We keep meeting small sheet-metal shops where two people carry sheets from the stack to the press brake or guillotine. I'd like us to build them a hand-guided, air-powered balancing arm with a suction gripper, so one person can do it. It picks a flat sheet, stands it upright and turns it. The rated load is 25 kg. Sheets run from about 1 x 0.7 m up to 1.5 x 1 m. All must stand on their long edge, and those up to 1.1 m long on the short edge too. Up or down, the push should stay near 50 N.

These shops move machines around and won't drill the floor, so it has to be movable and stand free, with no legs sticking into the aisle. Keep it within 1.1 x 1.5 m on the floor and under 1.3 t for their fork-lifts. I want a factor of 1.3 against tipping at full reach. It should reach 2.5 m from the axis it swings on, through about 280°, pick from 300 mm above the floor and place at 1.3 m. Ducts hang at 3.2 m, so nothing may rise above that. They have 6 bar air and a 230 V socket.

The grip must hold twice the load, and keep the sheet for five minutes if air or mains fails. A slipped finger mustn't drop a sheet in mid-air. Switched off, the arm should stay put against a sideways shove of 80 N at the handle. We'll build about 30 a year. We're a small fabrication and machine shop: no moulds or dies for that number, and nothing longer than 1.3 m goes on our mill.

## Design

**1. What has to be balanced**

The sheet weighs 245 N, but the arm weighs more. I estimate the forearm at 33 kg, the post with its console at 33 kg, and the gripper at 25 kg. Arm and sheet together act like 1.56 kN at the elbow. At full reach they put about 3.6 kN m on the column. These masses are estimates until the first machine is weighed.

**2. Lifting under a 3.2 m duct**

A carriage on a vertical guide would need a guide of about 1.4 m for its travel and its own length, which is too long for our mill. I use two parallel links, 1,250 mm between pivots and 131 mm apart, on a head at the top of the column. They keep the elbow plumb and swing 30° up and down, for 2 x 1,250 x sin 30° = 1,250 mm of lift. A 1,470 mm forearm hangs below the elbow and swings level, so reaching in and out lifts nothing.

**3. One cylinder, one pressure**

- The cylinder hangs on trunnions 325 mm below the upper pivot and pushes a lug under the upper link. Its lever is 325 mm with the links level, 283 mm at the top and 280 mm at the bottom. The load's lever shrinks almost in step, so one pressure nearly balances the whole travel. With the lug's pin 25 mm lower, the levers would be 286 and 274 mm, and 41 N would be left to push at the bottom.
- At the bottom it must push 1.56 x 1,083 / 280 = 6.0 kN. A 125 mm bore gives 6.26 kN at 5.1 bar. A 100 mm bore gives only 4.7 kN at 6 bar, and fails.
- Stroke is 325 mm. A sealed limiter caps the pressure at 5.1 bar.
- Two regulators set the empty and loaded pressures. A throttle slows the arm if load and pressure disagree, and a spring-applied 7.5 kN rod lock holds it when air fails. The lock lies on its side; upright, it would strike the lower link.

**4. Links, pivots and forearm**

- The upper link is 76.2 x 63.5 x 4.76 mm S355 box tube. Its lug plates straddle the 63.5 mm lower link with 6.35 mm each side. The hose conduit therefore runs inside the lower link there.
- The worst pin, at the head, carries about 21 kN on two double-row bearings of 20.8 kN static rating each.
- The forearm is 88.9 x 63.5 x 3.175 mm tube. At 1.5 kN m its root sees about 66 MPa. At 1,451 mm it is too long to notch on our mill, so welded cheeks carry its sides past the swivel housing.

**5. Three swivels that stay parked**

Slew, elbow and swivel each turn on two opposed taper rollers, preloaded by a slotted nut. The 42CrMo4 slew spindle is 70 mm with a 25 mm bore for the conduit. At 3.6 kN m it sees about 110 MPa.

Motors would add weight and controls to something a hand moves easily. I fit only disc brakes, set by springs and freed by air. With two pads at a friction of 0.4:

| Swivel | Torque | Longest lever to the grips | Holds |
|---|---|---|---|
| Slew | 605 N m | 3.75 m | 161 N |
| Elbow | 234 N m | 2.39 m | 98 N |
| Post | 111 N m | 0.92 m | 121 N |

Shock absorbers end the slew and polyurethane rings end the other two, so the hoses never act as stops.

**6. Standing free without outriggers**

Outriggers would block the aisle, so weight does the work. Three steel slabs, 1,040 x 1,256 x 82.6 mm in all, weigh 846 kg. The side feet stand 500 mm from the column. About 1,095 kg of base and head gives 5.4 kN m there, against 2.7 kN m from arm and sheet: a factor of about 2.0. Without one 25.4 mm slab it falls to about 1.5, and 0.4 kN pulled down on the grips would tip the machine. The same pull would do it with three slabs only 906 mm wide and the feet 433 mm out.

The machine works on four screw feet and rolls on castors once they are wound up. Switches on the feet keep the arm locked until all four are down.

**7. Gripping, tilting and turning**

- Twelve ribbed 50 mm cups at -65 kPa pull 12 x 127.6 = 1,531 N. At a friction of 0.5 they hold 766 N on an upright sheet. Valves shut the four corner cups for short sheets; eight cups still hold 510 N.
- A frame of slotted aluminium profile lets cups be moved. A welded frame would fix them.
- The tilt cylinder gives at least 1,682 N x 0.08 m = 134 N m. Upright, sheet and gripper need about 81 N m.
- An air motor through an 80:18 gear pair turns the frame with 34 N m. That covers the last trim of an upright sheet gripped 100 mm off centre (25 N m).
- The ejector needs no current, and the vacuum valve stays as set. Two 5 l reservoirs in line cover lost air; one would just do for twelve cups, but not for eight.
- Release needs both levers, and both sensing stems pressed in for 1.3 s. A hanging sheet presses neither.

**8. Making thirty a year**

- Steel plate: laser or plasma cut, most of it then drilled. S235 for most; S355 mainly for the brake discs, the slew stop and the most heavily loaded plates.
- Welded head, links, elbow and forearm: bored after welding, because heat pulls the bores out of line. Links and forearm are then too long for the mill, so they need a portable boring bar.
- Boxes: 1.9 mm DC01, laser cut and folded, with slip-over lids on rivet nuts.
- Pins and spindles: turned from C45 and 42CrMo4, bought quenched and tempered.
- Brake jaws: milled from 6061 bar.
- Bought: cylinders, bearings, brake cylinders, valves, cups, castors and controls.

None of this needs a mould or die made for it.

**9. Hoses and cables**

Air and vacuum join the 24 V cable in one 20 mm conduit. It climbs inside the column and spindle, then runs through the lower link and forearm. Glands or clamps hold it on both sides of every joint. Mains stays in its own box on the column.

**10. Assembly and service**

1. Stack slabs, castors, feet and deck; bolt down the column; add the vessel box, second reservoir, push handle and power box.
2. Fit slew stop, spindle, housing, nut and brake, then the head.
3. Pin the links to the head; hang the cylinder; screw on its lock's actuator, which is too wide to pass through the head; fit the valve cabinet.
4. Pin on the elbow; add forearm and post by their spindles; set preloads and brakes.
5. Fit gripper hub, tilt cylinder, valve box and console.
6. Square the cup frame on a table and bolt it on.
7. Run hoses, leak-test, then set the throttle and both balance pressures.

Lids come off with M4 screws, and each brake's pads come out with its jaw and cylinder.

**11. Check against the brief**

- 25 kg: not shown yet. At 5.1 bar the cylinder gives 6,259 N, against 6,000 N with the links level and 6,034 N at the bottom. That is only about 4 % over estimated masses, before seal friction. If the weighed arm uses it up, the arm must be lightened or the limiter set higher.
- Push near 50 N: to be tested. A pressure set with the links level pushes 1,560 x 1,250 / 325 = 6,000 N. That carries 6,000 x 280 / 1,083 = 1,551 N at the bottom and 6,000 x 283 / 1,083 = 1,568 N at the top, which leaves under 10 N at both ends, before seal friction. The loaded regulator must be reset for each sheet weight, as 5 kg off adds 49 N.
- Reach 2.5 m: met, 2,660 mm at both ends of lift, 2,830 mm level. Slew 280°: met, 325°.
- Pick at 300 mm: met, 273 mm with the stems fully pressed. Place at 1.3 m: met for a flat sheet, 1.5 m; missed upright, where the lower edge of a 1 m high sheet reaches only 1.23 m. Gripped 70 mm below its centre, it reaches 1.3 m. On a short edge the frame's lower end sets the limit, 1.23 + 0.5 - 0.625 = 1.1 m: is that enough for the buyer?
- Ducts at 3.2 m: met, 2.84 m.
- Floor space: met, 1.08 x 1.32 m over feet and drain tube; the castors swing inside that width.
- Under 1.3 t: estimated at 1.12 to 1.27 t; to be weighed.
- Tipping 1.3: about 2.0 by estimate; to be proof-loaded.
- Sheet sizes and edges: met, but a sheet that is to stand on its short edge must be gripped up to 125 mm off centre, or the 1,250 mm frame reaches below it. An upright sheet may be 1,250 mm high, but must be turned while flat.
- Twice the load: 3.1 times on twelve cups and 2.1 on eight, if the friction is 0.5; on eight that is too close to call met before it is measured. Oily sheet is to be tested. On oil, at about 0.1, twelve flat cups would hold 153 N, so the cups are ribbed. They must prove 490 N on eight, which takes a friction of 0.48; failing that, short sheets need more cups.
- Five minutes: 10 l x 0.54 bar / 0.5 l/min = 10.8 minutes on twelve cups; to be tested for leaks. A full 25 kg on eight cups slips at -31 kPa, only 0.44 bar from the reservoirs' -75 kPa: 10 x 0.44 / 0.5 = 8.8 minutes. One 5 l reservoir would give 4.4.
- Mid-air release: blocked by the interlock; to be tested. An upright sheet pushed against a machine can press both stems, but the arm must also have stopped sinking.
- 80 N shove: met, 98 N at the elbow.
- 6 bar and 230 V: met, as long as the air at the machine stays above 5.4 bar; below that the arm locks.

A 1.5 m sheet turned flat sweeps a 0.9 m radius, or 0.94 m if gripped 70 mm off centre, right under the grips. A light bow of 12 mm round bar, welded to the lower handle bar, therefore holds the operator 1 m from the post.

One danger remains. About (5.4 - 2.7) / 3.25 = 0.8 kN pulled down on the grips at full side reach can tip the machine, so nobody may hang on the locked arm. Above 0.6 kN grips and bow must fold away. This is missed: a joint that gives way at that pull, but never in normal work, has still to be worked out, and the model below doesn't have it.

Three points hold up the release:

1. Work out the folding joint of grips and bow; recheck weight and balance.
2. Test cups on oil and the mid-air interlock; time the reservoir; proof-load against tipping.
3. Measure the push; ask the buyer.

design.py (build123d, millimetres) builds the pieces and their assembly, and ends with product, the parts list, where each made piece names the folder of its shop programs. Its other words: bodies: what moves as one, the first standing still; joins: how the copies of a body hold; joints: a tree, each at 0 in the pose drawn; stops: copies that meet at the end of a range; loops: pins that close a linkage; couples: gears, screws, belts and cables; followers: pushed along until they touch; cables: drawn only; order: each copy with the way it comes from, and how far; show: about six seconds of the product at work; carries: the load of its use; yearly: how many are made in a year; spec: the ratings, loads, sizes and flows of such a product; turn: leaves its place by turning; drives: what moves each axis; tools: tool points with their payload. Part 1 of 6:

FILE: design.py
"""Mobile pneumatic balancing manipulator with a tilting and turning vacuum frame for sheets."""
import math
from collections import defaultdict, namedtuple
from contextlib import contextmanager

from build123d import *


# ---------------------------------------------------------------- stock
CASE_T, COVER_T, T5, T6, T8, PLATE, T16, T19, T25, T32, T38 = 1.9, 3.04, 4.76, 6.35, 7.94, 9.53, 15.88, 19.05, 25.4, 31.75, 38.1
PITCH = {3: 0.5, 4: 0.7, 5: 0.8, 6: 1, 8: 1.25, 10: 1.5, 12: 1.75, 16: 2, 20: 2.5}  # ISO 261 coarse
CLEARANCE = {3: 3.4, 4: 4.5, 5: 5.5, 6: 6.6, 8: 9, 10: 11, 12: 13.5, 16: 17.5, 20: 22}  # ISO 273 medium
G18, G14, G38, G12 = (9.73, 0.907), (13.16, 1.337), (16.66, 1.337), (20.96, 1.814)  # ISO 228 pipe threads: diameter, pitch
LEAD_IN = 0.8

# ---------------------------------------------------------------- axes
SLEW, LIFT, ELBOW, SWIVEL, TURN = 229, -13.5, 95, 38, 0
SLEW_SWING, LIFT_SWING, ELBOW_SWING, SWIVEL_SWING = 162.5, 30, 150, 160  # to each side
TILT_SWING, TURN_SWING = 90, 180  # at both stops of the turn the frame's long side is level
PIVOT_Z, LINK_GAP, TRUNNION_Z = 2175, 131, 1850
LINK, NOSE, DROP, FORE = 1250, 110, 354, 1470  # pivot to pivot, to the elbow axis, down to the forearm, to the swivel axis
TILT_Z = -715  # below the forearm; the cups pick from 275 mm above the floor upward, so a stack lies on a stand or on two pallets
PAYLOAD = 25  # kg

# ---------------------------------------------------------------- platform and column
DECK_W, DECK_FRONT, SKIRT = 1064, -430, 88
DECK_L = 1280
DECK_Y, DECK_BACK = DECK_FRONT + DECK_L / 2, DECK_FRONT + DECK_L
CASTOR_H, CASTOR_WHEEL, CASTOR_HOLES = 160, 125, (80, 60)
DECK_TOP = CASTOR_H + T32 + 2 * T25 + T5  # on its feet, the ballast holds twice the moment of arm and rated load at full reach
SLAB_W, SLAB_L = DECK_W - 24, DECK_L - 24
CORNERS = [(-1, -1), (1, -1), (-1, 1), (1, 1)]
CASTOR_IN, FOOT_IN = (142, 175), 32  # from the deck's edges; each wheel swings clear of its foot, also when that is wound up
CASTORS = [(i * (DECK_W / 2 - CASTOR_IN[0]), DECK_Y + j * (DECK_L / 2 - CASTOR_IN[1])) for i, j in CORNERS]
FEET = [(i * (DECK_W / 2 - FOOT_IN), DECK_Y + j * (DECK_L / 2 - FOOT_IN)) for i, j in CORNERS]
COLLAR_D, COLLAR_H, COLLAR_Z = 40, 15, 83  # a collar on each foot presses a switch while the foot is down
ANGLE_W, ANGLE_H, ANGLE_L, ANGLE_OFF, ANGLE_BOLTS = 63.5, 88.9, 36, 50, (25, 50)  # the switch's bracket, and its distance from the foot
COLUMN_D, COLUMN_WALL, COLUMN_TOP, FLANGE_D, FOOT_W = 152.4, 6.35, 1474, 200, 290
COLUMN_FOOT = DECK_TOP + T19
COLUMN_L = COLUMN_TOP - 2 * T25 - COLUMN_FOOT
FOOT_BOLTS = [(i * a, j * b) for a, b in ((118, 62), (62, 118)) for i, j in CORNERS]
GUSSET_W, GUSSET_H = 58, 300
PUSH_D, PUSH_WALL, PUSH_W, PUSH_Y, PUSH_TOP, PUSH_R, PUSH_BOLTS = 38.1, 2.5, 570, 640, 1015, 115, 90
CLAMP_L, CLAMP_W, CLAMP_BOLTS, CLAMP_Z, CLAMP_SLIT = 101.6, 203.2, 178, (1105, 1340), 1.5
CLAMP_BACK = CLAMP_SLIT / 2 + CLAMP_L
FILTER_Z, COLUMN_GLAND_Z, HEAD_GLAND_Z = 745, 640, 1745  # between its glands the conduit takes the slew as a twist of 140 degrees a metre

# ---------------------------------------------------------------- sheet-metal cases: width, height, depth, the lid's depth, depth over the lid
Case = namedtuple("Case", "w h deep lip over", defaults=(0, 0))
TANK_CASE, TANK_AT = Case(438, 286, 56, 204, 238), (-298, 190)
VESSEL_D, VESSEL_L, VESSEL_Z, VESSEL_Y, VESSEL_BOLTS = 136, 380, 100, 70, (400, 80)  # 5 l each
SECOND_AT = (350, 150)  # the second vacuum reservoir, on the deck's other side
DRAIN_X, DRAIN_Z, DRAIN_WINDOW, COCK_Z = 125, 28, 46, 17  # the port in the receiver's belly, the window in the foot under it, and the cock in the tray's back wall
POWER_CASE = Case(308, 200, 156, 42, 179)
CABINET, CABINET_Z = Case(495, 256, 172, 24, 176), 1982
VALVE_CASE, VALVE_AT = Case(230, 270, 136, 24, 140), (-375, -325)
CONSOLE = Case(299, 196, 113, 24, 117)
POD = Case(200, 74, 50)
GROMMET_HOLE, GROMMET_BORE, MAINS_D, CORNER_GAP = 30, 24, 8, 0.5
CONDUIT_GLAND, FOOT_CABLE_D, HUB_CLIP_D = (32, 1.5), 6, 11
RIVET_NUT_D, RIVET_NUT_HEAD, RIVET_NUT_EDGE = 6, 1, 12  # M4

# ---------------------------------------------------------------- swivels: bearing, seal, nut and housing
Taper = namedtuple("Taper", "name d D T B C r apex angle grams")
Swivel = namedtuple("Swivel", "bearing shoulder seal land high pitch nut_d nut_h")
SLEW_SET = Swivel(Taper("32014", 70, 110, 25, 25, 19, 1.5, 163, 16, (270, 570)), 80, 10, 98, 117, 2, 92, 14)
ELBOW_SET = Swivel(Taper("30210", 50, 90, 21.75, 20, 17, 1.5, 128, 16, (178, 362)), 60, 8, 80, 120, 1.5, 70, 13)
POST_SET = Swivel(Taper("32005", 25, 47, 15, 15, 11.5, 0.6, 65, 16, (36, 74)), 30, 7, 41, 145, 1.5, 38, 9)
SEAT_GRIP, CONE_PLAY = 0.03, 0.02  # outer rings are pressed into N7 seats, and inner rings slide on
SLEW_HOUSING_D, SLEW_FLANGE_D, SLEW_FLANGE_T, SLEW_BOLTS, SPINDLE_BOLTS, CAP_BOLTS = 146, 138, 30, 128, 112, 176
SLEW_BORE = 25  # the conduit's way through the spindle

# ---------------------------------------------------------------- spring brakes and end stops
# Springs set each brake and air frees it. The jaw floats on two guide screws, so that both pads grip and neither drags.
PAD_D, PAD_T, PAD_OUT, PAD_AIR = 33.5, 5, 3, 1.5
SHOE_BORE, SHOE_H, NOSE_THREAD, NECK_D, BRAKE_STROKE = 34, 12, (36, 2), 44, 6
JAW_W, JAW_NOSE, JAW_THROAT, JAW_GAP = 63.5, -25.4, 22, PAD_OUT + PAD_AIR
CHIN_W, CHIN_END = 44, 10  # the nose of the jaw's lower arm is narrowed for the slew's stop arm
GUIDE_D, GUIDE_HOLE, GUIDE_Y = 16, 16.27, 18  # a 41/64 inch drill
Jaw = namedtuple("Jaw", "under over back guide_x guide_l")  # its arms under and over the disc, its back, and its guide screws
Brake = namedtuple("Brake", "disc track jaw bore high neck newtons")
Buffer = namedtuple("Buffer", "d high bore thread")
TOP_JAW = Jaw(45, 25, 76.2, 59, 90)
BRAKE_RISE = TOP_JAW.under + JAW_GAP  # from the caliper's plate to the disc
SLEW_BRAKE = Brake(380, 172, TOP_JAW, 80, 58, 0, 4400)
SWIVEL_BRAKE = Brake(240, 103, TOP_JAW, 63, 30, 0, 1350)  # the cylinder is a bought unit on top of the jaw
BIG_BUFFER, SMALL_BUFFER = Buffer(80, 30, 16, 12), Buffer(32, 16, 10, 8)  # at the elbow and at the swivel
SLEW_Z = COLUMN_TOP + T19 + BRAKE_RISE + T6  # underside of the slew housing
# The slew ends where an arm under its housing meets one of two shock absorbers on the column's brake plate; disc and caliper take none of the blow.
# The loaded arm, walked in at 1 m/s, brings 56 J: 2.6 kN over the stroke, and 95 MPa in the stop arm.
SHOCK_THREAD, SHOCK_L, SHOCK_STROKE, SHOCK_FACE, SHOCK_R, SHOCK_APART = (25, 1.5), 110, 25, 58, 289, 38
STOP_ARM_HUB, STOP_ARM_WAIST, STOP_ARM_W, STOP_ARM_L, STOP_BLOCK_L, STOP_BLOCK_H, STOP_BLOCK_BOLTS = 156, 140, 42, 330, 76.2, 62, 44

# ---------------------------------------------------------------- head and links
HEAD_L, HEAD_W, HEAD_TOP = 150, 240, 2268
HEAD_BASE = SLEW_Z + SLEW_SET.high
HEAD_FLOOR = HEAD_BASE + T25
HEAD_IN = HEAD_W / 2 - PLATE
LINK_H, UPPER_W, LOWER_W, LINK_WALL, LINK_R, LINK_END = 63.5, 76.2, 63.5, 4.76, 7, 24
PIN_D, BALL_D, BALL_B = 30, 62, 20  # bearing 4206
BOSS_D, BOSS_BORE, SPACER_D, LONG_SPACER, SHORT_SPACER = 76, 56, 38, 19.5, 5
LONG_BOSS = 2 * (HEAD_IN - LONG_SPACER)
CAP_D, CAP_T = 44, 5
LUG_X, LUG_DROP, LUG_ROOT, LUG_R = 925, 290, (826, 976), 30
CONDUIT_D, SLOT_L, SLOT_W, LINK_SLOTS = 20, 46, 26, (256, 1047)  # short slots leave the box stiff and strong in torsion
RAM_BORE, RAM_STROKE, RAM_ROD, RAM_E, RAM_TIES, RAM_CAP, RAM_TAIL, RAM_PINS = 125, 325, 32, 140, 110, 50, -79, 160  # ISO 15552
RAM_NOSE = RAM_TAIL + 160 + RAM_STROKE
RAM_SPARE = 0.007  # the cylinder's cushioned ends stop the lift; the rod eye's thread sets where
LOCK_L, LOCK_W = 95, 100
Eye = namedtuple("Eye", "d ball wide ring head long neck thread pitch deep nut_af nut_h")
BIG_EYE = Eye(30, 50.8, 37, 25, 70, 110, 40, 27, 2, 51, 41, 13.5)  # ISO 8139
SMALL_EYE = Eye(16, 28.6, 21, 15, 42, 64, 22, 16, 1.5, 28, 24, 8)

# ---------------------------------------------------------------- elbow and forearm
BLOCK_W, ELBOW_FLOOR, TONGUE_Z, TONGUE_END, TONGUE_W, EAR = 107.95, -213, -163, 186, 102, 35
ELBOW_IN = BLOCK_W / 2
SHORT_BOSS = BLOCK_W - 2 * SHORT_SPACER
ELBOW_DISC_Z = ELBOW_FLOOR - 8 - T6
ELBOW_JAW = Jaw(ELBOW_DISC_Z - JAW_GAP - (TONGUE_Z - T16 - 70), 33, 50.8, 36, 70)  # it hangs on its screws' heads, under the tongue
ELBOW_BRAKE = Brake(300, 133, ELBOW_JAW, 80, 40, 24, 2200)
CHEEK_SCREW_X, ELBOW_DISC_BOLTS, DOWEL_D, DOWEL_L = 42, 78, 8, 16
FORE_W, FORE_H, FORE_WALL, FORE_R, FORE_START, ROOT_L, FORE_SLOT, FORE_HOLE = 63.5, 88.9, 3.175, 4.8, -10, 75, 230, 44
TIP_W, TIP_R, TIP_Z = 57.15, 5, -45
ROOT_FLANGE_D, ROOT_FLANGE_T, ELBOW_BOLTS, ELBOW_NECK = 150, 16, 122, 94
SWIVEL_DISC_Z = FORE_H / 2 + T19 + BRAKE_RISE
KEY_W, KEY_H, KEY_L, KEY_SEAT = 8, 7, 28, 4  # DIN 6885
DISC_HUB_Z, DISC_HUB_H = TIP_Z + POST_SET.high + 1, 30

# ---------------------------------------------------------------- post and console
POST_W, POST_WALL, POST_R, POST_CAP_Z, POST_CAP_D, POST_CAP_T = 50.8, 4.76, 6, -96, 76, 16
POST_TOP, POST_END = POST_CAP_Z - POST_CAP_T, TILT_Z - 30
ARM_D, ARM_WALL, ARM_Z, ARM_R, LEAN = 41.275, 3, -146, 105, 12
ARM_END = (-692, -564)
ARM_CORNER = ARM_END[0] + (ARM_Z - ARM_END[1]) * math.tan(math.radians(LEAN))
ARM_TANGENT = ARM_R * math.tan(math.radians(90 - LEAN) / 2)
ARM_LEVEL = -ARM_CORNER - POST_W / 2 - ARM_TANGENT
ARM_DOWN = (ARM_Z - ARM_END[1]) / math.cos(math.radians(LEAN)) - ARM_TANGENT
RIB_L, RIB_H = 470, 20
CARRIER_W, CARRIER_H, CARRIER_WALL, CARRIER_R, CARRIER_FRONT, CARRIER_BACK, SPINE_Y = 88.9, 19.05, 2.5, 3.5, -150, 32, -11
BAR_L, BAR_W, GRIP_L, GRIP_W = 410, 20, 292, 20
BOW_D, BOW_W, BOW_OUT, BOW_R = 12, 340, 120, 60  # it keeps the operator 1 m from the post, clear of a flat sheet's corners
CONSOLE_Z, GAUGE_PITCH, GAUGE_D = -204, 59.5, 52
LEVER_X, LEVER_ROWS = 112, (30, -4, -38)
TOGGLES, GRIP_TOGGLE = [(-120, 66), (30, -2)], (120, 66)
LAMP_ROW, LAMP_X, STOP_AT = 60, (-72, -28, 15, 63), (-30, -2)

# ---------------------------------------------------------------- tilt and hub
TILT_PIN_D, TILT_BUSH_D, TILT_BOSS_D, TILT_BOSS_L, TILT_LUG_IN = 20, 23, 34, 69, 36.3
TILT_PIN_L = 2 * (TILT_LUG_IN + PLATE) + 0.6  # its caps seat on the pin, clear of the fork
LEVER, LEVER_IN = 80, SMALL_EYE.wide / 2 + 0.2
TILTER_BORE, TILTER_STROKE, TILTER_ROD, TILTER_E, TILTER_CAP, TILTER_EYE = 63, 2 * LEVER, 20, 75, 40.5, 32  # ISO 15552; its cushioned ends stop the tilt
TILTER_OUT, TILTER_THREAD, TILTER_SCREW = 37, 32, 40
TAIL_W, TAIL_RING, TAIL_R, TAIL_FLANGE = 21, 15, 23, 11  # spherical rear eye MP6 of ISO 15552, bore 63: its ball, its ring and its flange
TILTER_FORK = TAIL_W / 2 + 1  # with room for paint and weld pull
TILTER_NOSE = TILTER_EYE + 121 + TILTER_STROKE
TILTER_SPAN = TILTER_NOSE + TILTER_OUT + SMALL_EYE.nut_h + SMALL_EYE.long + TILTER_STROKE  # pin to pin with the frame upright
TILTER_Z = TILT_Z - LEVER + TILTER_SPAN
HUB_Z, HUB_D, DRUM_D, DRUM_LIP, DRUM_H, HUB_PLATE_D = 48, 256, 282, 220, 70, 320
FORK_Z, HUB_BACK = HUB_Z - PLATE, HUB_Z + PLATE
RING_Z, RING_B, RING_BORE, RING_D, RING_IN, RING_OUT = 66, 15, 55, 120, 65, 105  # crossed roller bearing
MODULE, GEAR_TEETH, PINION_TEETH, GEAR_W, BACKLASH, GEAR_BOLTS = 2, 80, 18, 25, 0.12, 136
MOTOR_R, MOTOR_ANGLE, MOTOR_D, MOTOR_L, MOTOR_SHAFT = MODULE * (GEAR_TEETH + PINION_TEETH) / 2, -36, 54, 135, 12
STOP_D, STOP_H, STOP_R, STOP_ANGLE = 20, 44, 100, 45  # the turn ends where a peg meets one of two others, inside the drum
INDEX_D, INDEX_H, INDEX_ANGLES, SENSOR_ANGLE = 36, 24, (0, -90, -180), 6  # at each quarter turn a peg faces two proximity switches
RIM_HOLES, RIM_PCD, RIM_HOLE = 48, 300, 8

# ---------------------------------------------------------------- cup frame
FRAME_Z, FRAME_W, FRAME_H, RAIL, INNER_X = 140, 1250, 670, 30, 220
RAIL_X, RAIL_Y = (FRAME_W - RAIL) / 2, (FRAME_H - RAIL) / 2
SLOT_LIP, CUP_D, CUP_OFFSET, CUP_FACE = 2.2, 50, 45, 228
HUB_PLATE_Z = FRAME_Z - PLATE
RAIL_BOLTS, RAIL_SEAT = (-145, -50, 50, 145), 9.2  # the heads bear on the core of the rail
CUPS = [  # where each bracket sits on its rail, and the way it points
    *[(x, -RAIL_Y, 90) for x in (-500, -145, 145, 500)], *[(x, RAIL_Y, -90) for x in (-500, -120, 120, 500)],
    (-340, 0, -90), (340, 0, -90), (-INNER_X, 125, 0), (INNER_X, -125, 180)]
TEES = [  # on the vacuum lines: where each clips into its rail, the line's way through it, and the cup that it feeds
    (-INNER_X, -225, -90, 0), (-60, -RAIL_Y, 0, 1), (60, -RAIL_Y, 0, 2), (300, -RAIL_Y, 0, 11), (350, -RAIL_Y, 0, 9),
    (-INNER_X, -88, 90, 8), (-INNER_X, 80, 90, 10), (-INNER_X, 170, 90, 5), (-INNER_X, 232, 90, 4), (35, RAIL_Y, 0, 6)]
CUP_VALVES = {0: (-370, -RAIL_Y, 180), 3: (420, -RAIL_Y, 0), 4: (-420, RAIL_Y, 180), 7: (420, RAIL_Y, 0)}  # they shut off the corner cups for a short sheet
TIES, TIE_W, TIE_T = (-252, -200, -64, 200), 4.8, 1.3  # cable ties along the left short rails
SENSING_CUPS = (8, 9)  # a switch on their stems tells that the sheet is borne from below

# ---------------------------------------------------------------- relay board
BOARD_W, BOARD_H, BOARD_T, BOARD_HOLES, STANDOFF_H = 120, 110, 1.6, (110, 100), 10
PLUGS = {"conduit": (20, 48), "sensors": (-30, 48), "console 1": (-25, -48), "console 2": (26, -48), "manifold": (54, -22), "valves": (54, 10)}

# ================================================================ features
EX, EY, EZ = Vector(1, 0, 0), Vector(0, 1, 0), Vector(0, 0, 1)
LOW = (Align.CENTER, Align.CENTER, Align.MIN)
HIGH = (Align.CENTER, Align.CENTER, Align.MAX)
Holes = namedtuple("Holes", "kind d points along depth size pitch blind", defaults=(0, 0, False))
Turned = namedtuple("Turned", "outside inside edge thread fillet", defaults=((), 0.8, None, None))  # rows of (diameter, from, to); fillet: (diameter, z, radius)


def spot(at=(0, 0, 0), z=EZ, x=None):
    """A place whose z axis points along z."""
    z = Vector(z)
    return Plane(origin=at, x_dir=x if x is not None else EY if abs(z.X) > 0.9 else EX, z_dir=z).location


def polar(r, degrees):
    return r * math.cos(math.radians(degrees)), r * math.sin(math.radians(degrees))


def circle(pcd, count, z, start=0):
    return [(*polar(pcd / 2, start + 360 * k / count), z) for k in range(count)]


def grid(w, h, z, at=(0, 0)):
    return [(at[0] + i * w / 2, at[1] + j * h / 2, z) for i, j in CORNERS]


def level(points, z):
    return [(x, y, z) for x, y in points]


def plain(d, points, depth, along=-EZ, kind="plain"):
    return Holes(kind, d, points, along, depth)


def clear(m, points, depth, along=-EZ):
    return Holes("plain", CLEARANCE[m], points, along, depth, m)


def sunk(m, points, depth, along=-EZ):
    """Clearance holes, countersunk for ISO 10642."""
    return Holes("sunk", CLEARANCE[m], points, along, depth, m)


def tapped(m, points, depth, along=-EZ, blind=False, pitch=None):
    return Holes("tapped", m, points, along, depth, m, pitch or PITCH[m], blind)


def gland_thread(at, depth, along):
    return tapped(CONDUIT_GLAND[0], [at], depth, along, pitch=CONDUIT_GLAND[1])


def drill(rows):
    """Cuts rows of holes into the part that is being built."""
    for row in rows:
        with Locations(*[spot(p, row.along) for p in row.points]):
            Cylinder(row.d / 2, row.depth, align=LOW, mode=Mode.SUBTRACT)
            if row.kind == "sunk":
                Cone(1.12 * row.size, 0.5, 1.12 * row.size - 0.5, align=LOW, mode=Mode.SUBTRACT)
            if row.kind in ("bored", "eased"):
                Cone(row.d / 2 + LEAD_IN, row.d / 2, LEAD_IN, align=LOW, mode=Mode.SUBTRACT)
            if row.kind == "bored":
                with Locations((0, 0, row.depth)):
                    Cone(row.d / 2, row.d / 2 + LEAD_IN, LEAD_IN, align=HIGH, mode=Mode.SUBTRACT)
            if row.blind:
                Cylinder(round(row.d - row.pitch, 1) / 2, row.depth + 2 * row.pitch, align=LOW, mode=Mode.SUBTRACT)


def corners(rows, edge, side):
    """The (r, z) corners of a row of diameters, with a chamfer on each edge that stands out. side: 1 outside, -1 in a bore."""
    points = []
    for k, (d, low, high) in enumerate(rows):
        rises = [side * (d - rows[n][0]) / 2 if 0 <= n < len(rows) else 2 * edge for n in (k - 1, k + 1)]
        a, b = (min(edge, rise / 2) if rise > 0.3 else 0 for rise in rises)
        points += [(d / 2 - side * a, low), (d / 2, low + a), (d / 2, high - b), (d / 2 - side * b, high)]
    return [p for k, p in enumerate(points) if k == 0 or p != points[k - 1]]


def outline(points, plane=Plane.XY):
    with BuildSketch(plane) as sketch:
        with BuildLine():
            Polyline(*points, close=True)
        make_face()
    return sketch.sketch


def half_section(shape):
    """The half section of a turned piece."""
    out = corners(shape.outside, shape.edge, 1)
    inside = corners(shape.inside, shape.edge, -1) if shape.inside else [(0, out[0][1]), (0, out[-1][1])]
    with BuildSketch(Plane.XZ) as section:
        with BuildLine():
            Polyline(*out, *inside[::-1], close=True)
        make_face()
        if shape.fillet:
            d, z, r = shape.fillet
            fillet(section.vertices().sort_by_distance((d / 2, z, 0))[0], r)
    return section.sketch


def round_bar(d, low, high, at=(0, 0), mode=Mode.ADD):
    with Locations((*at, low)):
        Cylinder(d / 2, high - low, align=LOW, mode=mode)


def block(w, h, low, high, at=(0, 0), r=0, mode=Mode.ADD):
    with BuildSketch(Plane.XY.offset(low)) as sketch:
        with Locations(at):
            RectangleRounded(w, h, r) if r else Rectangle(w, h)
    extrude(sketch.sketch, high - low, mode=mode)


def hexagon(af, low, high, at=(0, 0), mode=Mode.ADD):
    with BuildSketch(Plane.XY.offset(low)) as sketch:
        with Locations(at):
            RegularPolygon(af / 2, 6, major_radius=False)
    extrude(sketch.sketch, high - low, mode=mode)


def box_section(w, h, wall, r, plane=Plane.XY):
    with BuildSketch(plane) as sketch:
        RectangleRounded(w, h, r)
        RectangleRounded(w - 2 * wall, h - 2 * wall, r - wall, mode=Mode.SUBTRACT)
    return sketch.sketch


def fold_tray(w, h, deep, t):
    """A tray with its base on z = 0 and four sides folded up at a radius of one thickness; the sides on x cover the corners."""
    for plane, wide, long in ((Plane.XZ, w, h), (Plane.YZ, h, w)):
        with BuildSketch(plane) as channel:
            with Locations((0, deep)):
                RectangleRounded(wide, 2 * deep, 2 * t)
                RectangleRounded(wide - 2 * t, 2 * (deep - t), t, mode=Mode.SUBTRACT)
                Rectangle(2 * wide, 2 * deep, align=(Align.CENTER, Align.MIN), mode=Mode.SUBTRACT)
        extrude(channel.sketch, long / 2 - 2 * t, both=True)
    with Locations(((w - t) / 2, 0, 2 * t), ((t - w) / 2, 0, 2 * t)):
        Box(t, h, deep - 2 * t, align=LOW)
    with Locations((0, (h - t) / 2, 2 * t), (0, (t - h) / 2, 2 * t)):
        Box(w - 2 * (t + CORNER_GAP), t, deep - 2 * t, align=LOW)


def lid_of(case):
    """The lid that slips over a case."""
    return Case(case.w + 2 * (CASE_T + RIVET_NUT_HEAD) + 0.1, case.h + 2 * CASE_T + 0.6, case.lip)


def lid_place(case):
    return Pos(0, 0, case.over) * Rot(0, 180, 0)


def lid_holes(case, count=2):
    """The screws at both ends of a case: holes for rivet nuts in the case, wide clearance holes in its lid."""
    ys = [(case.h - 40) * (k / (count - 1) - 0.5) for k in range(count)]
    return ([plain(RIVET_NUT_D, [(i * case.w / 2, y, case.deep - RIVET_NUT_EDGE) for y in ys], CASE_T, -i * EX) for i in (-1, 1)],
            [clear(4, [(i * lid_of(case).w / 2, y, case.over - case.deep + RIVET_NUT_EDGE) for y in ys], CASE_T, -i * EX)._replace(d=5) for i in (-1, 1)])


def unit_holes(units):
    """Screw holes in a case's base for the units on it: (x, y, distance between their two screws)."""
    return clear(4, [(x + i * apart / 2, y, 0) for x, y, apart in units for i in (-1, 1)], CASE_T, EZ)


# ================================================================ platform and column
PUSH_SCREWS = [(i * PUSH_W / 2, PUSH_Y + j * PUSH_BOLTS / 2) for i, j in CORNERS]
TANK_SCREWS = [p for j in (-1, 1) for p in grid(*VESSEL_BOLTS, CASE_T, (0, j * VESSEL_Y))]
TANK_FEET = [(TANK_AT[0] + y, TANK_AT[1] + x) for x, y, _ in TANK_SCREWS] + [(SECOND_AT[0] + y, SECOND_AT[1] + x) for x, y, _ in grid(*VESSEL_BOLTS, 0)]
ANGLE_SCREWS = [(x - math.copysign(ANGLE_OFF + bolt, x), y) for x, y in FEET for bolt in ANGLE_BOLTS]
UNDER_CLIPS = [(170, -385, 90), (-170, -385, 90), (-200, -230, 0), (-200, DECK_Y, 0), (-200, 650, 0), (-170, 805, -90), (170, 805, -90)]  # the foot switches' cable: x, y and the clip's angle
DECK_CLIPS = [(210, 770, 0), (210, 420, 0)]


def on_slab(points, z):
    return [(p[0], p[1] - DECK_Y, z) for p in points]


DECK_HOLES = [  # the deck lies base up
    clear(16, on_slab(FOOT_BOLTS, 0), T5, EZ), clear(10, on_slab(PUSH_SCREWS, 0), T5, EZ),
    clear(6, on_slab([(-x, y) for x, y in TANK_FEET], 0), T5, EZ), clear(4, on_slab([(-x, y) for x, y, _ in DECK_CLIPS], 0), T5, EZ)]
UPPER_SLAB_HOLES = [
    clear(16, on_slab(FOOT_BOLTS, T25), T25), tapped(10, on_slab(PUSH_SCREWS, T25), T25), tapped(6, on_slab(TANK_FEET, T25), 12, blind=True),
    tapped(4, on_slab(DECK_CLIPS, T25), 8, blind=True), clear(20, on_slab(FEET, T25), T25)]  # the feet wind up 50 mm into these
LOWER_SLAB_HOLES = [
    tapped(16, on_slab(FOOT_BOLTS, T32), T32), tapped(20, on_slab(FEET, T32), T32),
    tapped(10, on_slab([p for at in CASTORS for p in grid(*CASTOR_HOLES, 0, at)], 0), 18, EZ, blind=True),
    tapped(6, on_slab(ANGLE_SCREWS, 0), 16, EZ, blind=True), tapped(4, on_slab(UNDER_CLIPS, 0), 8, EZ, blind=True)]
SWITCH_BRACKET_HOLES = [clear(6, [(x, T6, 0) for x in ANGLE_BOLTS], T6, -EY), plain(12.3, [(T6, CASTOR_H - COLLAR_Z, 0)], T6, -EX)]
COLUMN_HOLES = [gland_thread((0, COLUMN_D / 2, COLUMN_GLAND_Z - COLUMN_FOOT), 9, -EY)]


def make_deck():
    with BuildPart() as deck:
        fold_tray(DECK_W, DECK_L, SKIRT, T5)
        drill(DECK_HOLES)
    return deck.part


def ballast_slab(t, holes):
    with BuildPart() as slab:
        block(SLAB_W, SLAB_L, 0, t, r=10)
        drill(holes)
    return slab.part


def make_upper_slab():
    return ballast_slab(T25, UPPER_SLAB_HOLES)


def make_lower_slab():
    return ballast_slab(T32, LOWER_SLAB_HOLES)


def make_switch_bracket():
    with BuildPart() as bracket:
        extrude(outline([(0, 0), (ANGLE_W, 0), (ANGLE_W, T6), (T6, T6), (T6, ANGLE_H), (0, ANGLE_H)]), ANGLE_L / 2, both=True)
        drill(SWITCH_BRACKET_HOLES)
    return bracket.part


def make_column():
    with BuildPart() as column:
        with BuildSketch():
            Circle(COLUMN_D / 2)
            Circle(COLUMN_D / 2 - COLUMN_WALL, mode=Mode.SUBTRACT)
        extrude(amount=COLUMN_L)
        drill(COLUMN_HOLES)
    return column.part


COLUMN_FOOT_HOLES = [clear(16, level(FOOT_BOLTS, T19), T19)]


def make_column_foot():
    with BuildPart() as foot:
        block(FOOT_W, FOOT_W, 0, T19, r=15)
        drill(COLUMN_FOOT_HOLES)
    return foot.part


def make_gusset():
    with BuildPart() as gusset:
        extrude(outline([(12, 0), (GUSSET_W, 0), (GUSSET_W, 25), (12, GUSSET_H), (0, GUSSET_H), (0, 12)]), PLATE, dir=EZ)
    return gusset.part


COLUMN_FLANGE = Turned([(FLANGE_D, 0, T25)], [(110, 0, T25)], 1)
COLUMN_FLANGE_HOLES = [tapped(10, circle(CAP_BOLTS, 8, T25, 22.5), T25)]
COLUMN_CAP = Turned([(FLANGE_D, 0, T25)], [(60, 0, T25)], 1)
COLUMN_CAP_HOLES = [clear(10, circle(CAP_BOLTS, 8, T25, 22.5), T25), tapped(12, circle(SPINDLE_BOLTS, 8, T25), T25)]


def make_column_flange():
    with BuildPart() as flange:
        revolve(half_section(COLUMN_FLANGE), Axis.Z)
        drill(COLUMN_FLANGE_HOLES)
    return flange.part


def make_column_cap():
    with BuildPart() as cap:
        revolve(half_section(COLUMN_CAP), Axis.Z)
        drill(COLUMN_CAP_HOLES)
    return cap.part


FILTER_BRACKET_HOLES = [clear(5, [(34, 0, T6), (72, 0, T6)], T6)]


def make_filter_bracket():
    with BuildPart() as bracket:
        with BuildSketch() as face:
            Rectangle(86, 50, align=(Align.MIN, Align.CENTER))
            fillet(face.vertices().group_by(Axis.X)[-1], 8)
        extrude(amount=T6)
        drill(FILTER_BRACKET_HOLES)
    return bracket.part


PUSH_H = PUSH_TOP - DECK_TOP - PLATE


def make_push_handle():
    with BuildPart() as handle:
        with BuildLine(Plane.XZ):
            FilletPolyline((0, 0), (0, PUSH_H), (PUSH_W, PUSH_H), (PUSH_W, 0), radius=PUSH_R)
        with BuildSketch():
            Circle(PUSH_D / 2)
            Circle(PUSH_D / 2 - PUSH_WALL, mode=Mode.SUBTRACT)
        sweep()
    return handle.part


PUSH_FOOT_HOLES = [clear(10, [(0, j * PUSH_BOLTS / 2, PLATE) for j in (-1, 1)], PLATE), plain(10, [(0, 0, PLATE)], PLATE)]


def make_push_foot():
    with BuildPart() as foot:
        block(56, PUSH_BOLTS + 34, 0, PLATE, r=10)
        drill(PUSH_FOOT_HOLES)
    return foot.part


CLAMP_HOLES = [
    clear(8, [(CLAMP_BACK, CLAMP_BOLTS / 2, 0)], CLAMP_L, -EX), tapped(8, [(CLAMP_SLIT / 2, -CLAMP_BOLTS / 2, 0)], 22, EX, blind=True),
    tapped(6, [(CLAMP_BACK, j * 50, 0) for j in (-1, 1)], 14, -EX, blind=True), plain(15, [(CLAMP_BACK, CLAMP_BOLTS / 2, 0)], 60, -EX, "counterbore")]


def make_column_clamp():
    """One half; two of them close round the column."""
    with BuildPart() as clamp:
        block(CLAMP_L, CLAMP_W, -T38 / 2, T38 / 2, (CLAMP_BACK - CLAMP_L / 2, 0))
        Cylinder(COLUMN_D / 2, T38, mode=Mode.SUBTRACT)
        drill(CLAMP_HOLES)
    return clamp.part


# ================================================================ cases and their lids
def tray(case, holes):
    with BuildPart() as sheet:
        fold_tray(case.w, case.h, case.deep, CASE_T)
        drill(holes)
    return sheet.part


def grommets(*places):
    """Holes for hoses, each (point, way into the case)."""
    return [plain(GROMMET_HOLE, [at], CASE_T, along) for at, along in places]


def conduit_ways(*places):
    """Holes for the conduit's glands, each (point, way into the case)."""
    return [plain(CONDUIT_GLAND[0] + 0.3, [at], CASE_T, along) for at, along in places]


DRAIN_WAY = plain(12.3, [(TANK_CASE.w / 2, -VESSEL_Y, COCK_Z)], CASE_T, -EX)
TANK_TRAY_HOLES = [*lid_holes(TANK_CASE)[0], clear(6, TANK_SCREWS, CASE_T), DRAIN_WAY]
TANK_COVER_WAYS = grommets(((-lid_of(TANK_CASE).w / 2, 0, 50), EX))
TANK_COVER_HOLES = [*lid_holes(TANK_CASE)[1], *TANK_COVER_WAYS]
POWER_UNITS = {"Power supply": [(30, 48, 56)], "Breaker": [(50, -50, 50)], "Terminal strip": [(-62, 48, 30)], "Battery module": [(-52, -52, 70)]}
POWER_MOUNT = clear(6, grid(CLAMP_Z[1] - CLAMP_Z[0], 100, CASE_T), CASE_T)
GLANDS, POWER_CLIP_X, POWER_CLIP_Z = [(-1, 20, 75), (1, -40, 75), (-1, -20, 115)], 120, 60  # mains below, 24 V above, the foot switches below
GLAND_WAYS = [plain(16.3, [(i * POWER_CASE.w / 2, y, z)], CASE_T, -i * EX) for i, y, z in GLANDS]
POWER_CLIPS = plain(RIVET_NUT_D, [(i * POWER_CLIP_X, -POWER_CASE.h / 2, POWER_CLIP_Z) for i in (-1, 1)], CASE_T, EY)  # the hoses pass outside the mains box
EARTH_STUD = clear(4, [(-88, 0, 0)], CASE_T, EZ)
LID_STUD = clear(4, [(100, 55, 0)], CASE_T, EZ)
CABINET_UNITS = {
    "Air distributor": [(180, 85, 56)], "Booster": [(75, 58, 46)], "Load limiter": [(140, 50, 24)], "Float valve": [(85, -5, 50)], "Creep throttle": [(144, -5, 22)],
    "Solenoid valve": [(x, -60, 26) for x in (145, 100, 55)], "Pressure switch": [(200, 42, 30), (200, 0, 30)], "Differential switch": [(-100, 106, 40)],
    "Cabinet terminals": [(200, -68, 30)]}
CABINET_SCREWS = (-200, 0, 200)
CABINET_MOUNT = clear(5, [(x, j * (HEAD_IN + PLATE / 2), CASE_T) for x in CABINET_SCREWS for j in (-1, 1)], CASE_T)
CABINET_WAYS = conduit_ways(*[((x, -CABINET.h / 2, 100), EY) for x in (-210, 100)])
CABINET_VENT = plain(12.3, [(-55, CABINET.h / 2, 132)], CASE_T, -EY)
VALVE_UNITS = {
    "Valve manifold": [(-55, -55, 70)], "Selector valve": [(19, -75, 22)], "Ejector": [(65, 70, 40)], "Vacuum valve": [(65, 15, 40)], "Vacuum filter": [(65, -50, 30)]}
BOARD_AT, HANGER_X, HANGER_BOLTS = (-45, 63), (-70, 70), 64
BOARD_MOUNT = clear(3, grid(*BOARD_HOLES, 0, BOARD_AT), CASE_T, EZ)
VALVE_MOUNT = clear(6, [(x, VALVE_CASE.h / 2 - CASE_T, VALVE_CASE.over / 2 + j * HANGER_BOLTS / 2) for x in HANGER_X for j in (-1, 1)], CASE_T, EY)
VALVE_INLET = conduit_ways(((20, VALVE_CASE.h / 2, 30), -EY))
VALVE_WAYS = grommets(((-60, -VALVE_CASE.h / 2, 75), EY), ((50, -VALVE_CASE.h / 2, 95), EY))
CONSOLE_UNITS = {"Console terminals": [(-95, -32, 30)], "Safety relay": [(0, 0, 100)]}
REGULATOR_NECK, REGULATORS = 28, [(75, -72), (120, -72)]  # their knobs stand behind the console, by the right hand
CONSOLE_MOUNT = clear(5, grid(50, 140, CASE_T), CASE_T)
CONSOLE_WAYS = grommets(((-85, 50, 0), EZ), ((0, CONSOLE.h / 2, 60), -EY))
CONSOLE_SIDES = [plain(16.3, [(-126, CONSOLE.h / 2, 72)], CASE_T, -EY), plain(12.3, [(CONSOLE.w / 2, 14, 72)], CASE_T, -EX)]
CONTROLS = {  # the fixing thread of each control, and its places on the face
    "Lever switch": (12, [(i * LEVER_X, y) for i in (-1, 1) for y in LEVER_ROWS]), "Toggle switch": (12, TOGGLES), "Grip toggle": (12, [GRIP_TOGGLE]),
    "Green lamp": (16, [(LAMP_X[0], LAMP_ROW)]), "Reset button": (16, [(LAMP_X[1], LAMP_ROW)]), "Red lamp": (22, [(LAMP_X[2], LAMP_ROW)]),
    "Stop button": (22, [STOP_AT])}
SWITCH_AT, SWITCH_HOLE = (LAMP_X[3], LAMP_ROW), 31
GAUGES = [(k * GAUGE_PITCH, -3) for k in (-1, 0, 1)]


def all_units(units):
    return unit_holes([u for row in units.values() for u in row])


POWER_BOX_HOLES = [*lid_holes(POWER_CASE)[0], POWER_MOUNT, all_units(POWER_UNITS), *GLAND_WAYS, POWER_CLIPS, EARTH_STUD]
POWER_LID_HOLES = [*lid_holes(POWER_CASE)[1], LID_STUD]
CABINET_HOLES = [*lid_holes(CABINET)[0], CABINET_MOUNT, all_units(CABINET_UNITS), *CABINET_WAYS, CABINET_VENT]
CABINET_LID_HOLES = lid_holes(CABINET)[1]
VALVE_BOX_HOLES = [*lid_holes(VALVE_CASE)[0], VALVE_MOUNT, BOARD_MOUNT, all_units(VALVE_UNITS), *VALVE_INLET, *VALVE_WAYS]
VALVE_LID_HOLES = lid_holes(VALVE_CASE)[1]
CONSOLE_CASE_HOLES = [*lid_holes(CONSOLE, 3)[0], CONSOLE_MOUNT, all_units(CONSOLE_UNITS), *CONSOLE_WAYS, *CONSOLE_SIDES, plain(REGULATOR_NECK + 0.3, level(REGULATORS, 0), CASE_T, EZ)]
CONSOLE_FACE_HOLES = [*lid_holes(CONSOLE, 3)[1], *[plain(d + 0.3, [(-x, y, 0) for x, y in at], CASE_T, EZ) for d, at in CONTROLS.values()]]
GAUGE_POD_HOLES = [plain(42.3, level(GAUGES, 0), CASE_T, EZ)]


def make_tank_tray():
    return tray(TANK_CASE, TANK_TRAY_HOLES)


def make_tank_cover():
    return tray(lid_of(TANK_CASE), TANK_COVER_HOLES)


def make_power_box():
    return tray(POWER_CASE, POWER_BOX_HOLES)


def make_power_lid():
    return tray(lid_of(POWER_CASE), POWER_LID_HOLES)


def make_cabinet():
    with BuildPart() as cabinet:
        fold_tray(CABINET.w, CABINET.h, CABINET.deep, CASE_T)
        block(262, 176, 0, CASE_T, (-104, 0), 12, Mode.SUBTRACT)  # the lift cylinder's tail swings in this window
        drill(CABINET_HOLES)
    return cabinet.part


def make_cabinet_lid():
    return tray(lid_of(CABINET), CABINET_LID_HOLES)


def make_valve_box():
    return tray(VALVE_CASE, VALVE_BOX_HOLES)


def make_valve_lid():
    return tray(lid_of(VALVE_CASE), VALVE_LID_HOLES)


def make_console_case():
    return tray(CONSOLE, CONSOLE_CASE_HOLES)


def make_console_face():
    with BuildPart() as face:
        fold_tray(*lid_of(CONSOLE)[:3], CASE_T)
        block(SWITCH_HOLE, SWITCH_HOLE, 0, CASE_T, (-SWITCH_AT[0], SWITCH_AT[1]), mode=Mode.SUBTRACT)
        drill(CONSOLE_FACE_HOLES)
    return face.part


def make_gauge_pod():
    return tray(POD, GAUGE_POD_HOLES)


def make_relay_board():
    with BuildPart() as board:
        block(BOARD_W, BOARD_H, 0, BOARD_T)
        drill([plain(3.2, grid(*BOARD_HOLES, BOARD_T), BOARD_T)])
    return board.part


# ================================================================ the three swivels, insides
def seat_depth(s):
    return s.seal + 2 + s.bearing.T


def housing_bore(s):
    """A seat for a seal and a taper roller's outer ring at each end."""
    seat = s.bearing.D - SEAT_GRIP
    return [(seat, 0, seat_depth(s)), (s.land, seat_depth(s), s.high - seat_depth(s)), (seat, s.high - seat_depth(s), s.high)]


def spindle(s, foot, extra=0):
    """z = 0 is the housing's underside. Both inner rings slide on by hand, and the nut sets their preload and locks."""
    b, back, top = s.bearing, s.seal + 2, s.high + 1 + extra + s.nut_h + 3
    rows = [*foot, (s.shoulder, foot[-1][2], back), (b.d - CONE_PLAY, back, top)]
    return Turned(rows, (), 1, (b.d, s.pitch, top, top - s.nut_h - 6), (b.d - CONE_PLAY, back, b.r))


def seal_ring(s):
    return Turned([(s.shoulder, 0, s.seal + 3)], [(s.bearing.d + 0.04, 0, s.seal + 3)], 0.5)


def revolved(shape, holes=()):
    with BuildPart() as turned:
        revolve(half_section(shape), Axis.Z)
        drill(holes)
    return turned.part


SLEW_SEAT, ELBOW_SEAT, POST_SEAT = COLUMN_TOP - SLEW_Z, FORE_H / 2 + ROOT_FLANGE_T - DROP - ELBOW_FLOOR, POST_CAP_Z - TIP_Z  # undersides of the flanges
SLEW_SPINDLE = spindle(SLEW_SET, [(59.95, SLEW_SEAT - 8, SLEW_SEAT), (SLEW_FLANGE_D, SLEW_SEAT, SLEW_SEAT + SLEW_FLANGE_T), (90, SLEW_SEAT + SLEW_FLANGE_T, -8)])
SLEW_ENDS = SLEW_SPINDLE.outside[0][1], SLEW_SPINDLE.outside[-1][2]
SLEW_SPINDLE_HOLES = [
    clear(12, circle(SPINDLE_BOLTS, 8, SLEW_SEAT + SLEW_FLANGE_T), SLEW_FLANGE_T),
    *[plain(SLEW_BORE, [(0, 0, z)], (SLEW_ENDS[1] - SLEW_ENDS[0]) / 2 + 1, way, "eased") for z, way in zip(SLEW_ENDS, (EZ, -EZ))]]
ELBOW_SPINDLE = spindle(ELBOW_SET, [(39.95, ELBOW_SEAT - 6, ELBOW_SEAT), (146, ELBOW_SEAT, ELBOW_SEAT + 16), (ELBOW_NECK, ELBOW_SEAT + 16, ELBOW_DISC_Z - ELBOW_FLOOR)])
ELBOW_SPINDLE_HOLES = [
    clear(10, circle(ELBOW_BOLTS, 6, ELBOW_SEAT + 16), 16), tapped(6, circle(ELBOW_DISC_BOLTS, 6, ELBOW_DISC_Z - ELBOW_FLOOR, 30), 12, blind=True),
    plain(DOWEL_D, circle(ELBOW_DISC_BOLTS, 2, ELBOW_DISC_Z - ELBOW_FLOOR), DOWEL_L - 4, kind="reamed")._replace(blind=True)]
POST_SPINDLE = spindle(POST_SET, [(24.95, POST_SEAT - 5, POST_SEAT), (POST_CAP_D, POST_SEAT, POST_SEAT + 10)], DISC_HUB_H)
POST_SPINDLE_HOLES = [clear(8, circle(54, 4, POST_SEAT + 10, 45), 10)]
KEY_Z = POST_SET.high + 1 + DISC_HUB_H / 2
SLEW_RING, ELBOW_RING, POST_RING = seal_ring(SLEW_SET), seal_ring(ELBOW_SET), seal_ring(POST_SET)
SLEW_HOUSING = Turned([(SLEW_HOUSING_D, 0, SLEW_SET.high)], housing_bore(SLEW_SET), 1)
SLEW_HOUSING_HOLES = [tapped(10, circle(SLEW_BOLTS, 8, SLEW_SET.high, 22.5), 22, blind=True), tapped(8, circle(SLEW_BOLTS, 8, 0), 17, EZ, blind=True)]
ELBOW_HOUSING_HOLES = [tapped(6, [(CHEEK_SCREW_X, j * ELBOW_IN, TONGUE_Z - ELBOW_FLOOR)], 13, -j * EY, blind=True) for j in (-1, 1)]
POST_HOUSING_HOLES = [tapped(m, [(TIP_W / 2, 0, z - TIP_Z)], (TIP_W - POST_SET.land) / 2 + 1, -EX) for m, z in ((6, 0), (5, 18))]  # for the grease nipple, and the screw that lets old grease out


def make_slew_spindle():
    return revolved(SLEW_SPINDLE, SLEW_SPINDLE_HOLES)


def make_elbow_spindle():
    return revolved(ELBOW_SPINDLE, ELBOW_SPINDLE_HOLES)


def make_post_spindle():
    with BuildPart() as shaft:
        revolve(half_section(POST_SPINDLE), Axis.Z)
        with BuildSketch(Plane.YZ.offset(POST_SET.bearing.d / 2 - KEY_SEAT)):
            with Locations((0, KEY_Z)):
                SlotOverall(KEY_L, KEY_W, rotation=90)
        extrude(amount=KEY_H, mode=Mode.SUBTRACT)
        drill(POST_SPINDLE_HOLES)
    return shaft.part


def make_slew_ring():
    return revolved(SLEW_RING)


def make_elbow_ring():
    return revolved(ELBOW_RING)


def make_post_ring():
    return revolved(POST_RING)


def make_slew_housing():
    return revolved(SLEW_HOUSING, SLEW_HOUSING_HOLES)


def square_housing(s, w, r, holes):
    with BuildPart() as housing:
        block(w, w, 0, s.high, r=r)
        bore = corners(housing_bore(s), 0.8, -1)
        bore[2:-2] = [(d / 2, z) for d, low, high in housing_bore(s) for z in (low, high)][1:-1]
        revolve(outline([(0, 0), *bore, (0, s.high)], Plane.XZ), Axis.Z, mode=Mode.SUBTRACT)
        drill(holes)
    return housing.part


def make_elbow_housing():
    return square_housing(ELBOW_SET, BLOCK_W, 0, ELBOW_HOUSING_HOLES)


def make_post_housing():
    return square_housing(POST_SET, TIP_W, TIP_R, POST_HOUSING_HOLES)


# ================================================================ brakes
def buffer_spots(buffer, swing):
    """One buffer on +x meets a side of the jaw at each end of the swing."""
    return [((JAW_W + buffer.d) / 2 / math.sin(math.radians(180 - swing)), 0)]


ELBOW_BUFFERS, POST_BUFFERS = buffer_spots(BIG_BUFFER, ELBOW_SWING), buffer_spots(SMALL_BUFFER, SWIVEL_SWING)
POST_DISC_BOLTS, SLEW_DISC_BORE = 53, 100
SLEW_DISC_HOLES, STOP_ARM_HOLES = ([clear(8, circle(SLEW_BOLTS, 8, t), t)] for t in (T6, T16))
ELBOW_DISC_HOLES = [
    sunk(6, circle(ELBOW_DISC_BOLTS, 6, T6, 30), T6), plain(BIG_BUFFER.thread + 0.2, level(ELBOW_BUFFERS, T6), T6),
    plain(DOWEL_D, circle(ELBOW_DISC_BOLTS, 2, T6), T6, kind="reamed")]
POST_DISC_HOLES = [sunk(5, circle(POST_DISC_BOLTS, 6, T6), T6), plain(SMALL_BUFFER.thread + 0.2, level(POST_BUFFERS, T6), T6)]


def brake_disc(d, bore, holes, buffers, ear):
    """A disc with an ear for its buffer."""
    with BuildPart() as disc:
        with BuildSketch():
            Circle(d / 2)
            with Locations((buffers[-1][0] + ear, 0)):
                RectangleRounded(d / 3, 2 * (buffers[-1][1] + ear), ear - 2, align=(Align.MAX, Align.CENTER))
            Circle(bore / 2, mode=Mode.SUBTRACT)
        extrude(amount=T6)
        drill(holes)
    return disc.part


def make_slew_disc():
    with BuildPart() as disc:
        with BuildSketch():
            Circle(SLEW_BRAKE.disc / 2)
            Circle(SLEW_DISC_BORE / 2, mode=Mode.SUBTRACT)
        extrude(amount=T6)
        drill(SLEW_DISC_HOLES)
    return disc.part

def make_stop_arm():
    """Its waist passes the caliper, and at each end of the slew a flank of its tail lies flat on a shock absorber."""
    cos, sin = polar(1, 180 - SLEW_SWING)
    flank = [((SHOCK_FACE + STOP_ARM_W / 2 * cos) / sin, STOP_ARM_W / 2), (STOP_ARM_L, (STOP_ARM_L * sin - SHOCK_FACE) / cos)]
    side = [(SLEW_BOLTS / 2, STOP_ARM_W), (STOP_ARM_WAIST, STOP_ARM_W / 2), *flank]
    with BuildPart() as arm:
        with BuildSketch():
            Circle(STOP_ARM_HUB / 2)
            Polygon(*[(x, -y) for x, y in side], *side[::-1], align=None)
            Circle(SLEW_DISC_BORE / 2, mode=Mode.SUBTRACT)
        extrude(amount=T16)
        drill(STOP_ARM_HOLES)
    return arm.part


SHOCK_Z = BRAKE_RISE - T16 / 2
STOP_BLOCK_HOLES = [
    tapped(SHOCK_THREAD[0], [(i * SHOCK_APART / 2, T32 / 2, SHOCK_Z) for i in (-1, 1)], T32, -EY, pitch=SHOCK_THREAD[1]),
    tapped(10, [(i * STOP_BLOCK_BOLTS / 2, 0, 0) for i in (-1, 1)], 15, EZ, blind=True), tapped(4, [(0, 8, STOP_BLOCK_H)], 8, blind=True)]


def make_stop_block():
    with BuildPart() as stop:
        block(STOP_BLOCK_L, T32, 0, STOP_BLOCK_H)
        drill(STOP_BLOCK_HOLES)
    return stop.part


def make_elbow_disc():
    return brake_disc(ELBOW_BRAKE.disc, ELBOW_SET.shoulder + 0.3, ELBOW_DISC_HOLES, ELBOW_BUFFERS, 18)


def make_post_disc():
    return brake_disc(SWIVEL_BRAKE.disc, 38.3, POST_DISC_HOLES, POST_BUFFERS, 10)


DISC_HUB_SEAT = SWIVEL_DISC_Z - DISC_HUB_Z
DISC_HUB = Turned([(66, 0, DISC_HUB_SEAT), (38, DISC_HUB_SEAT, DISC_HUB_H)], [(25.03, 0, DISC_HUB_H)], 0.5)
DISC_HUB_HOLES = [tapped(5, circle(POST_DISC_BOLTS, 6, DISC_HUB_SEAT, 30), DISC_HUB_SEAT)]
DISC_HUB_KEYWAY = POST_SET.bearing.d / 2 + 3.3


def make_disc_hub():
    with BuildPart() as hub:
        revolve(half_section(DISC_HUB), Axis.Z)
        block(DISC_HUB_KEYWAY, KEY_W, 0, DISC_HUB_H, (DISC_HUB_KEYWAY / 2, 0), mode=Mode.SUBTRACT)
        drill(DISC_HUB_HOLES)
    return hub.part


def jaw_span(jaw):
    """From its foot to its top; z = 0 is the disc's underside."""
    return -JAW_GAP - jaw.under, T6 + JAW_GAP + jaw.over


def nose_length(jaw):
    """Of the brake cylinder's thread, which ends 1 mm over the shoe."""
    return jaw.over - (PAD_T - PAD_OUT) - SHOE_H - 1


def guides(jaw, z, x=0):
    return [(x + jaw.guide_x, j * GUIDE_Y, z) for j in (-1, 1)]


def jaw_holes(jaw):
    """The guide holes; one bore guides the shoe and ends as the fixed pad's pocket; the cylinder's thread."""
    low, top = jaw_span(jaw)
    return [plain(GUIDE_HOLE, guides(jaw, top), top - low), plain(SHOE_BORE, [(0, 0, top)], top + PAD_AIR + PAD_T),
            tapped(NOSE_THREAD[0], [(0, 0, top)], nose_length(jaw) + 3, pitch=NOSE_THREAD[1])]


CALIPER_JAW_HOLES, ELBOW_JAW_HOLES = jaw_holes(TOP_JAW), jaw_holes(ELBOW_JAW)


def caliper_jaw(jaw, chin=False):
    """Reaches round the disc's rim; the pads lie on the z axis."""
    with BuildPart() as body:
        block(jaw.back - JAW_NOSE, JAW_W, *jaw_span(jaw), ((jaw.back + JAW_NOSE) / 2, 0))
        block(JAW_THROAT - JAW_NOSE, JAW_W, -JAW_GAP, T6 + JAW_GAP, ((JAW_THROAT + JAW_NOSE) / 2, 0), mode=Mode.SUBTRACT)
        if chin:
            for j in (-1, 1):
                block(CHIN_END - JAW_NOSE, JAW_W, jaw_span(jaw)[0], 0, ((CHIN_END + JAW_NOSE) / 2, j * (JAW_W + CHIN_W) / 2), mode=Mode.SUBTRACT)
        drill(jaw_holes(jaw))
    return body.part


def make_caliper_jaw():
    return caliper_jaw(TOP_JAW, chin=True)


def make_elbow_jaw():
    return caliper_jaw(ELBOW_JAW)


def guide_threads(brake, t):
    return tapped(12, guides(brake.jaw, t, brake.track), t)


SLEW_BRAKE_PLATE_HOLES = [
    clear(10, [p for p in circle(CAP_BOLTS, 8, T19, 22.5) if p[0] > 0], T19), guide_threads(SLEW_BRAKE, T19),
    clear(10, [(SHOCK_R + i * STOP_BLOCK_BOLTS / 2, 0, 0) for i in (-1, 1)], T19, EZ)]
POST_BRAKE_PLATE_HOLES = [guide_threads(SWIVEL_BRAKE, T19)]
TONGUE_HOLES = [guide_threads(ELBOW_BRAKE, T16), plain(NECK_D + 4, [(ELBOW_BRAKE.track, 0, T16)], T16)]


def strip(start, end, w, t, holes, r=8):
    """A flat plate along x, its far corners rounded."""
    with BuildPart() as plate:
        with BuildSketch() as face:
            with Locations(((start + end) / 2, 0)):
                Rectangle(end - start, w)
            fillet(face.vertices().group_by(Axis.X)[-1], r)
        extrude(amount=t)
        drill(holes)
    return plate.part


def make_slew_brake_plate():
    """It reaches half round the spindle's flange, under four of the cap's screws, and carries the caliper and the stop block."""
    side = [(16, FLANGE_D / 2), (60, FLANGE_D / 2), (SHOCK_R + STOP_BLOCK_L / 2 + 3, T32)]
    with BuildPart() as plate:
        with BuildSketch() as face:
            Polygon(*[(x, -y) for x, y in side], *side[::-1], align=None)
            Circle(SLEW_FLANGE_D / 2 + 2, mode=Mode.SUBTRACT)
            fillet(face.vertices().filter_by(lambda v: abs(v.Y) > 1), 6)
        extrude(amount=T19)
        drill(SLEW_BRAKE_PLATE_HOLES)
    return plate.part


def make_post_brake_plate():
    return strip(SWIVEL_BRAKE.track - 40, SWIVEL_BRAKE.track + TOP_JAW.back + 2, 72, T19, POST_BRAKE_PLATE_HOLES)


def make_elbow_tongue():
    return strip(ELBOW_IN, TONGUE_END, TONGUE_W, T16, TONGUE_HOLES)


BRAKE_SHOE, BRAKE_SHOE_HOLES = Turned([(SHOE_BORE - 0.1, 0, SHOE_H)], (), 0.5), [tapped(10, [(0, 0, SHOE_H)], SHOE_H)]


def make_brake_shoe():  # it slides in the jaw, which takes the pad's drag
    return revolved(BRAKE_SHOE, BRAKE_SHOE_HOLES)


# ================================================================ head
SIDE_H = HEAD_TOP - PLATE - HEAD_FLOOR
PIVOTS = [PIVOT_Z, PIVOT_Z - LINK_GAP]
COVER_SCREWS = [z - HEAD_FLOOR for z in (1720, 1880, 2040, 2235)]
BUSH_D, BUSH_BOLTS = 40, 52
RATING_Z, RATING_L, PLUG_Z = PIVOT_Z - LINK_GAP / 2, 84, 1987
HEAD_BASE_HOLES = [clear(10, circle(SLEW_BOLTS, 8, T25, 22.5), T25)]
HEAD_TOP_HOLES = [tapped(12, [(0, 0, PLATE)], PLATE)]
SIDE_HOLES = [
    plain(SPACER_D, [(0, z - HEAD_FLOOR, PLATE) for z in PIVOTS], PLATE, kind="bored"), plain(BUSH_D, [(0, TRUNNION_Z - HEAD_FLOOR, PLATE)], PLATE, kind="bored"),
    tapped(5, [(x, y + TRUNNION_Z - HEAD_FLOOR, z) for x, y, z in circle(BUSH_BOLTS, 4, PLATE, 45)], PLATE),
    tapped(20, [(0, PLUG_Z - HEAD_FLOOR, PLATE)], PLATE, pitch=1.5),
    tapped(5, [(HEAD_L / 2, y, PLATE / 2) for y in COVER_SCREWS], 11, -EX, blind=True),
    tapped(5, [(-HEAD_L / 2, CABINET_Z - HEAD_FLOOR + y, PLATE / 2) for y in CABINET_SCREWS], 12, EX, blind=True)]
HEAD_SIDE_HOLES = [*SIDE_HOLES, tapped(5, [(0, RATING_Z - HEAD_FLOOR + j * 32, PLATE) for j in (-1, 1)], PLATE)]
FAR_SIDE_HOLES = [*SIDE_HOLES, gland_thread((0, HEAD_GLAND_Z - HEAD_FLOOR, PLATE), PLATE, -EZ)]
HEAD_COVER_HOLES = [clear(5, [(j * (HEAD_IN + PLATE / 2), y, COVER_T) for y in COVER_SCREWS for j in (-1, 1)], COVER_T)]
RATING_PLATE_HOLES = [clear(5, [(0, j * 32, CASE_T) for j in (-1, 1)], CASE_T)]


def make_head_base():
    with BuildPart() as base:
        with BuildSketch():
            Rectangle(HEAD_L, HEAD_W)
            Circle(SLEW_SET.nut_d / 2 + 4, mode=Mode.SUBTRACT)
        extrude(amount=T25)
        drill(HEAD_BASE_HOLES)
    return base.part
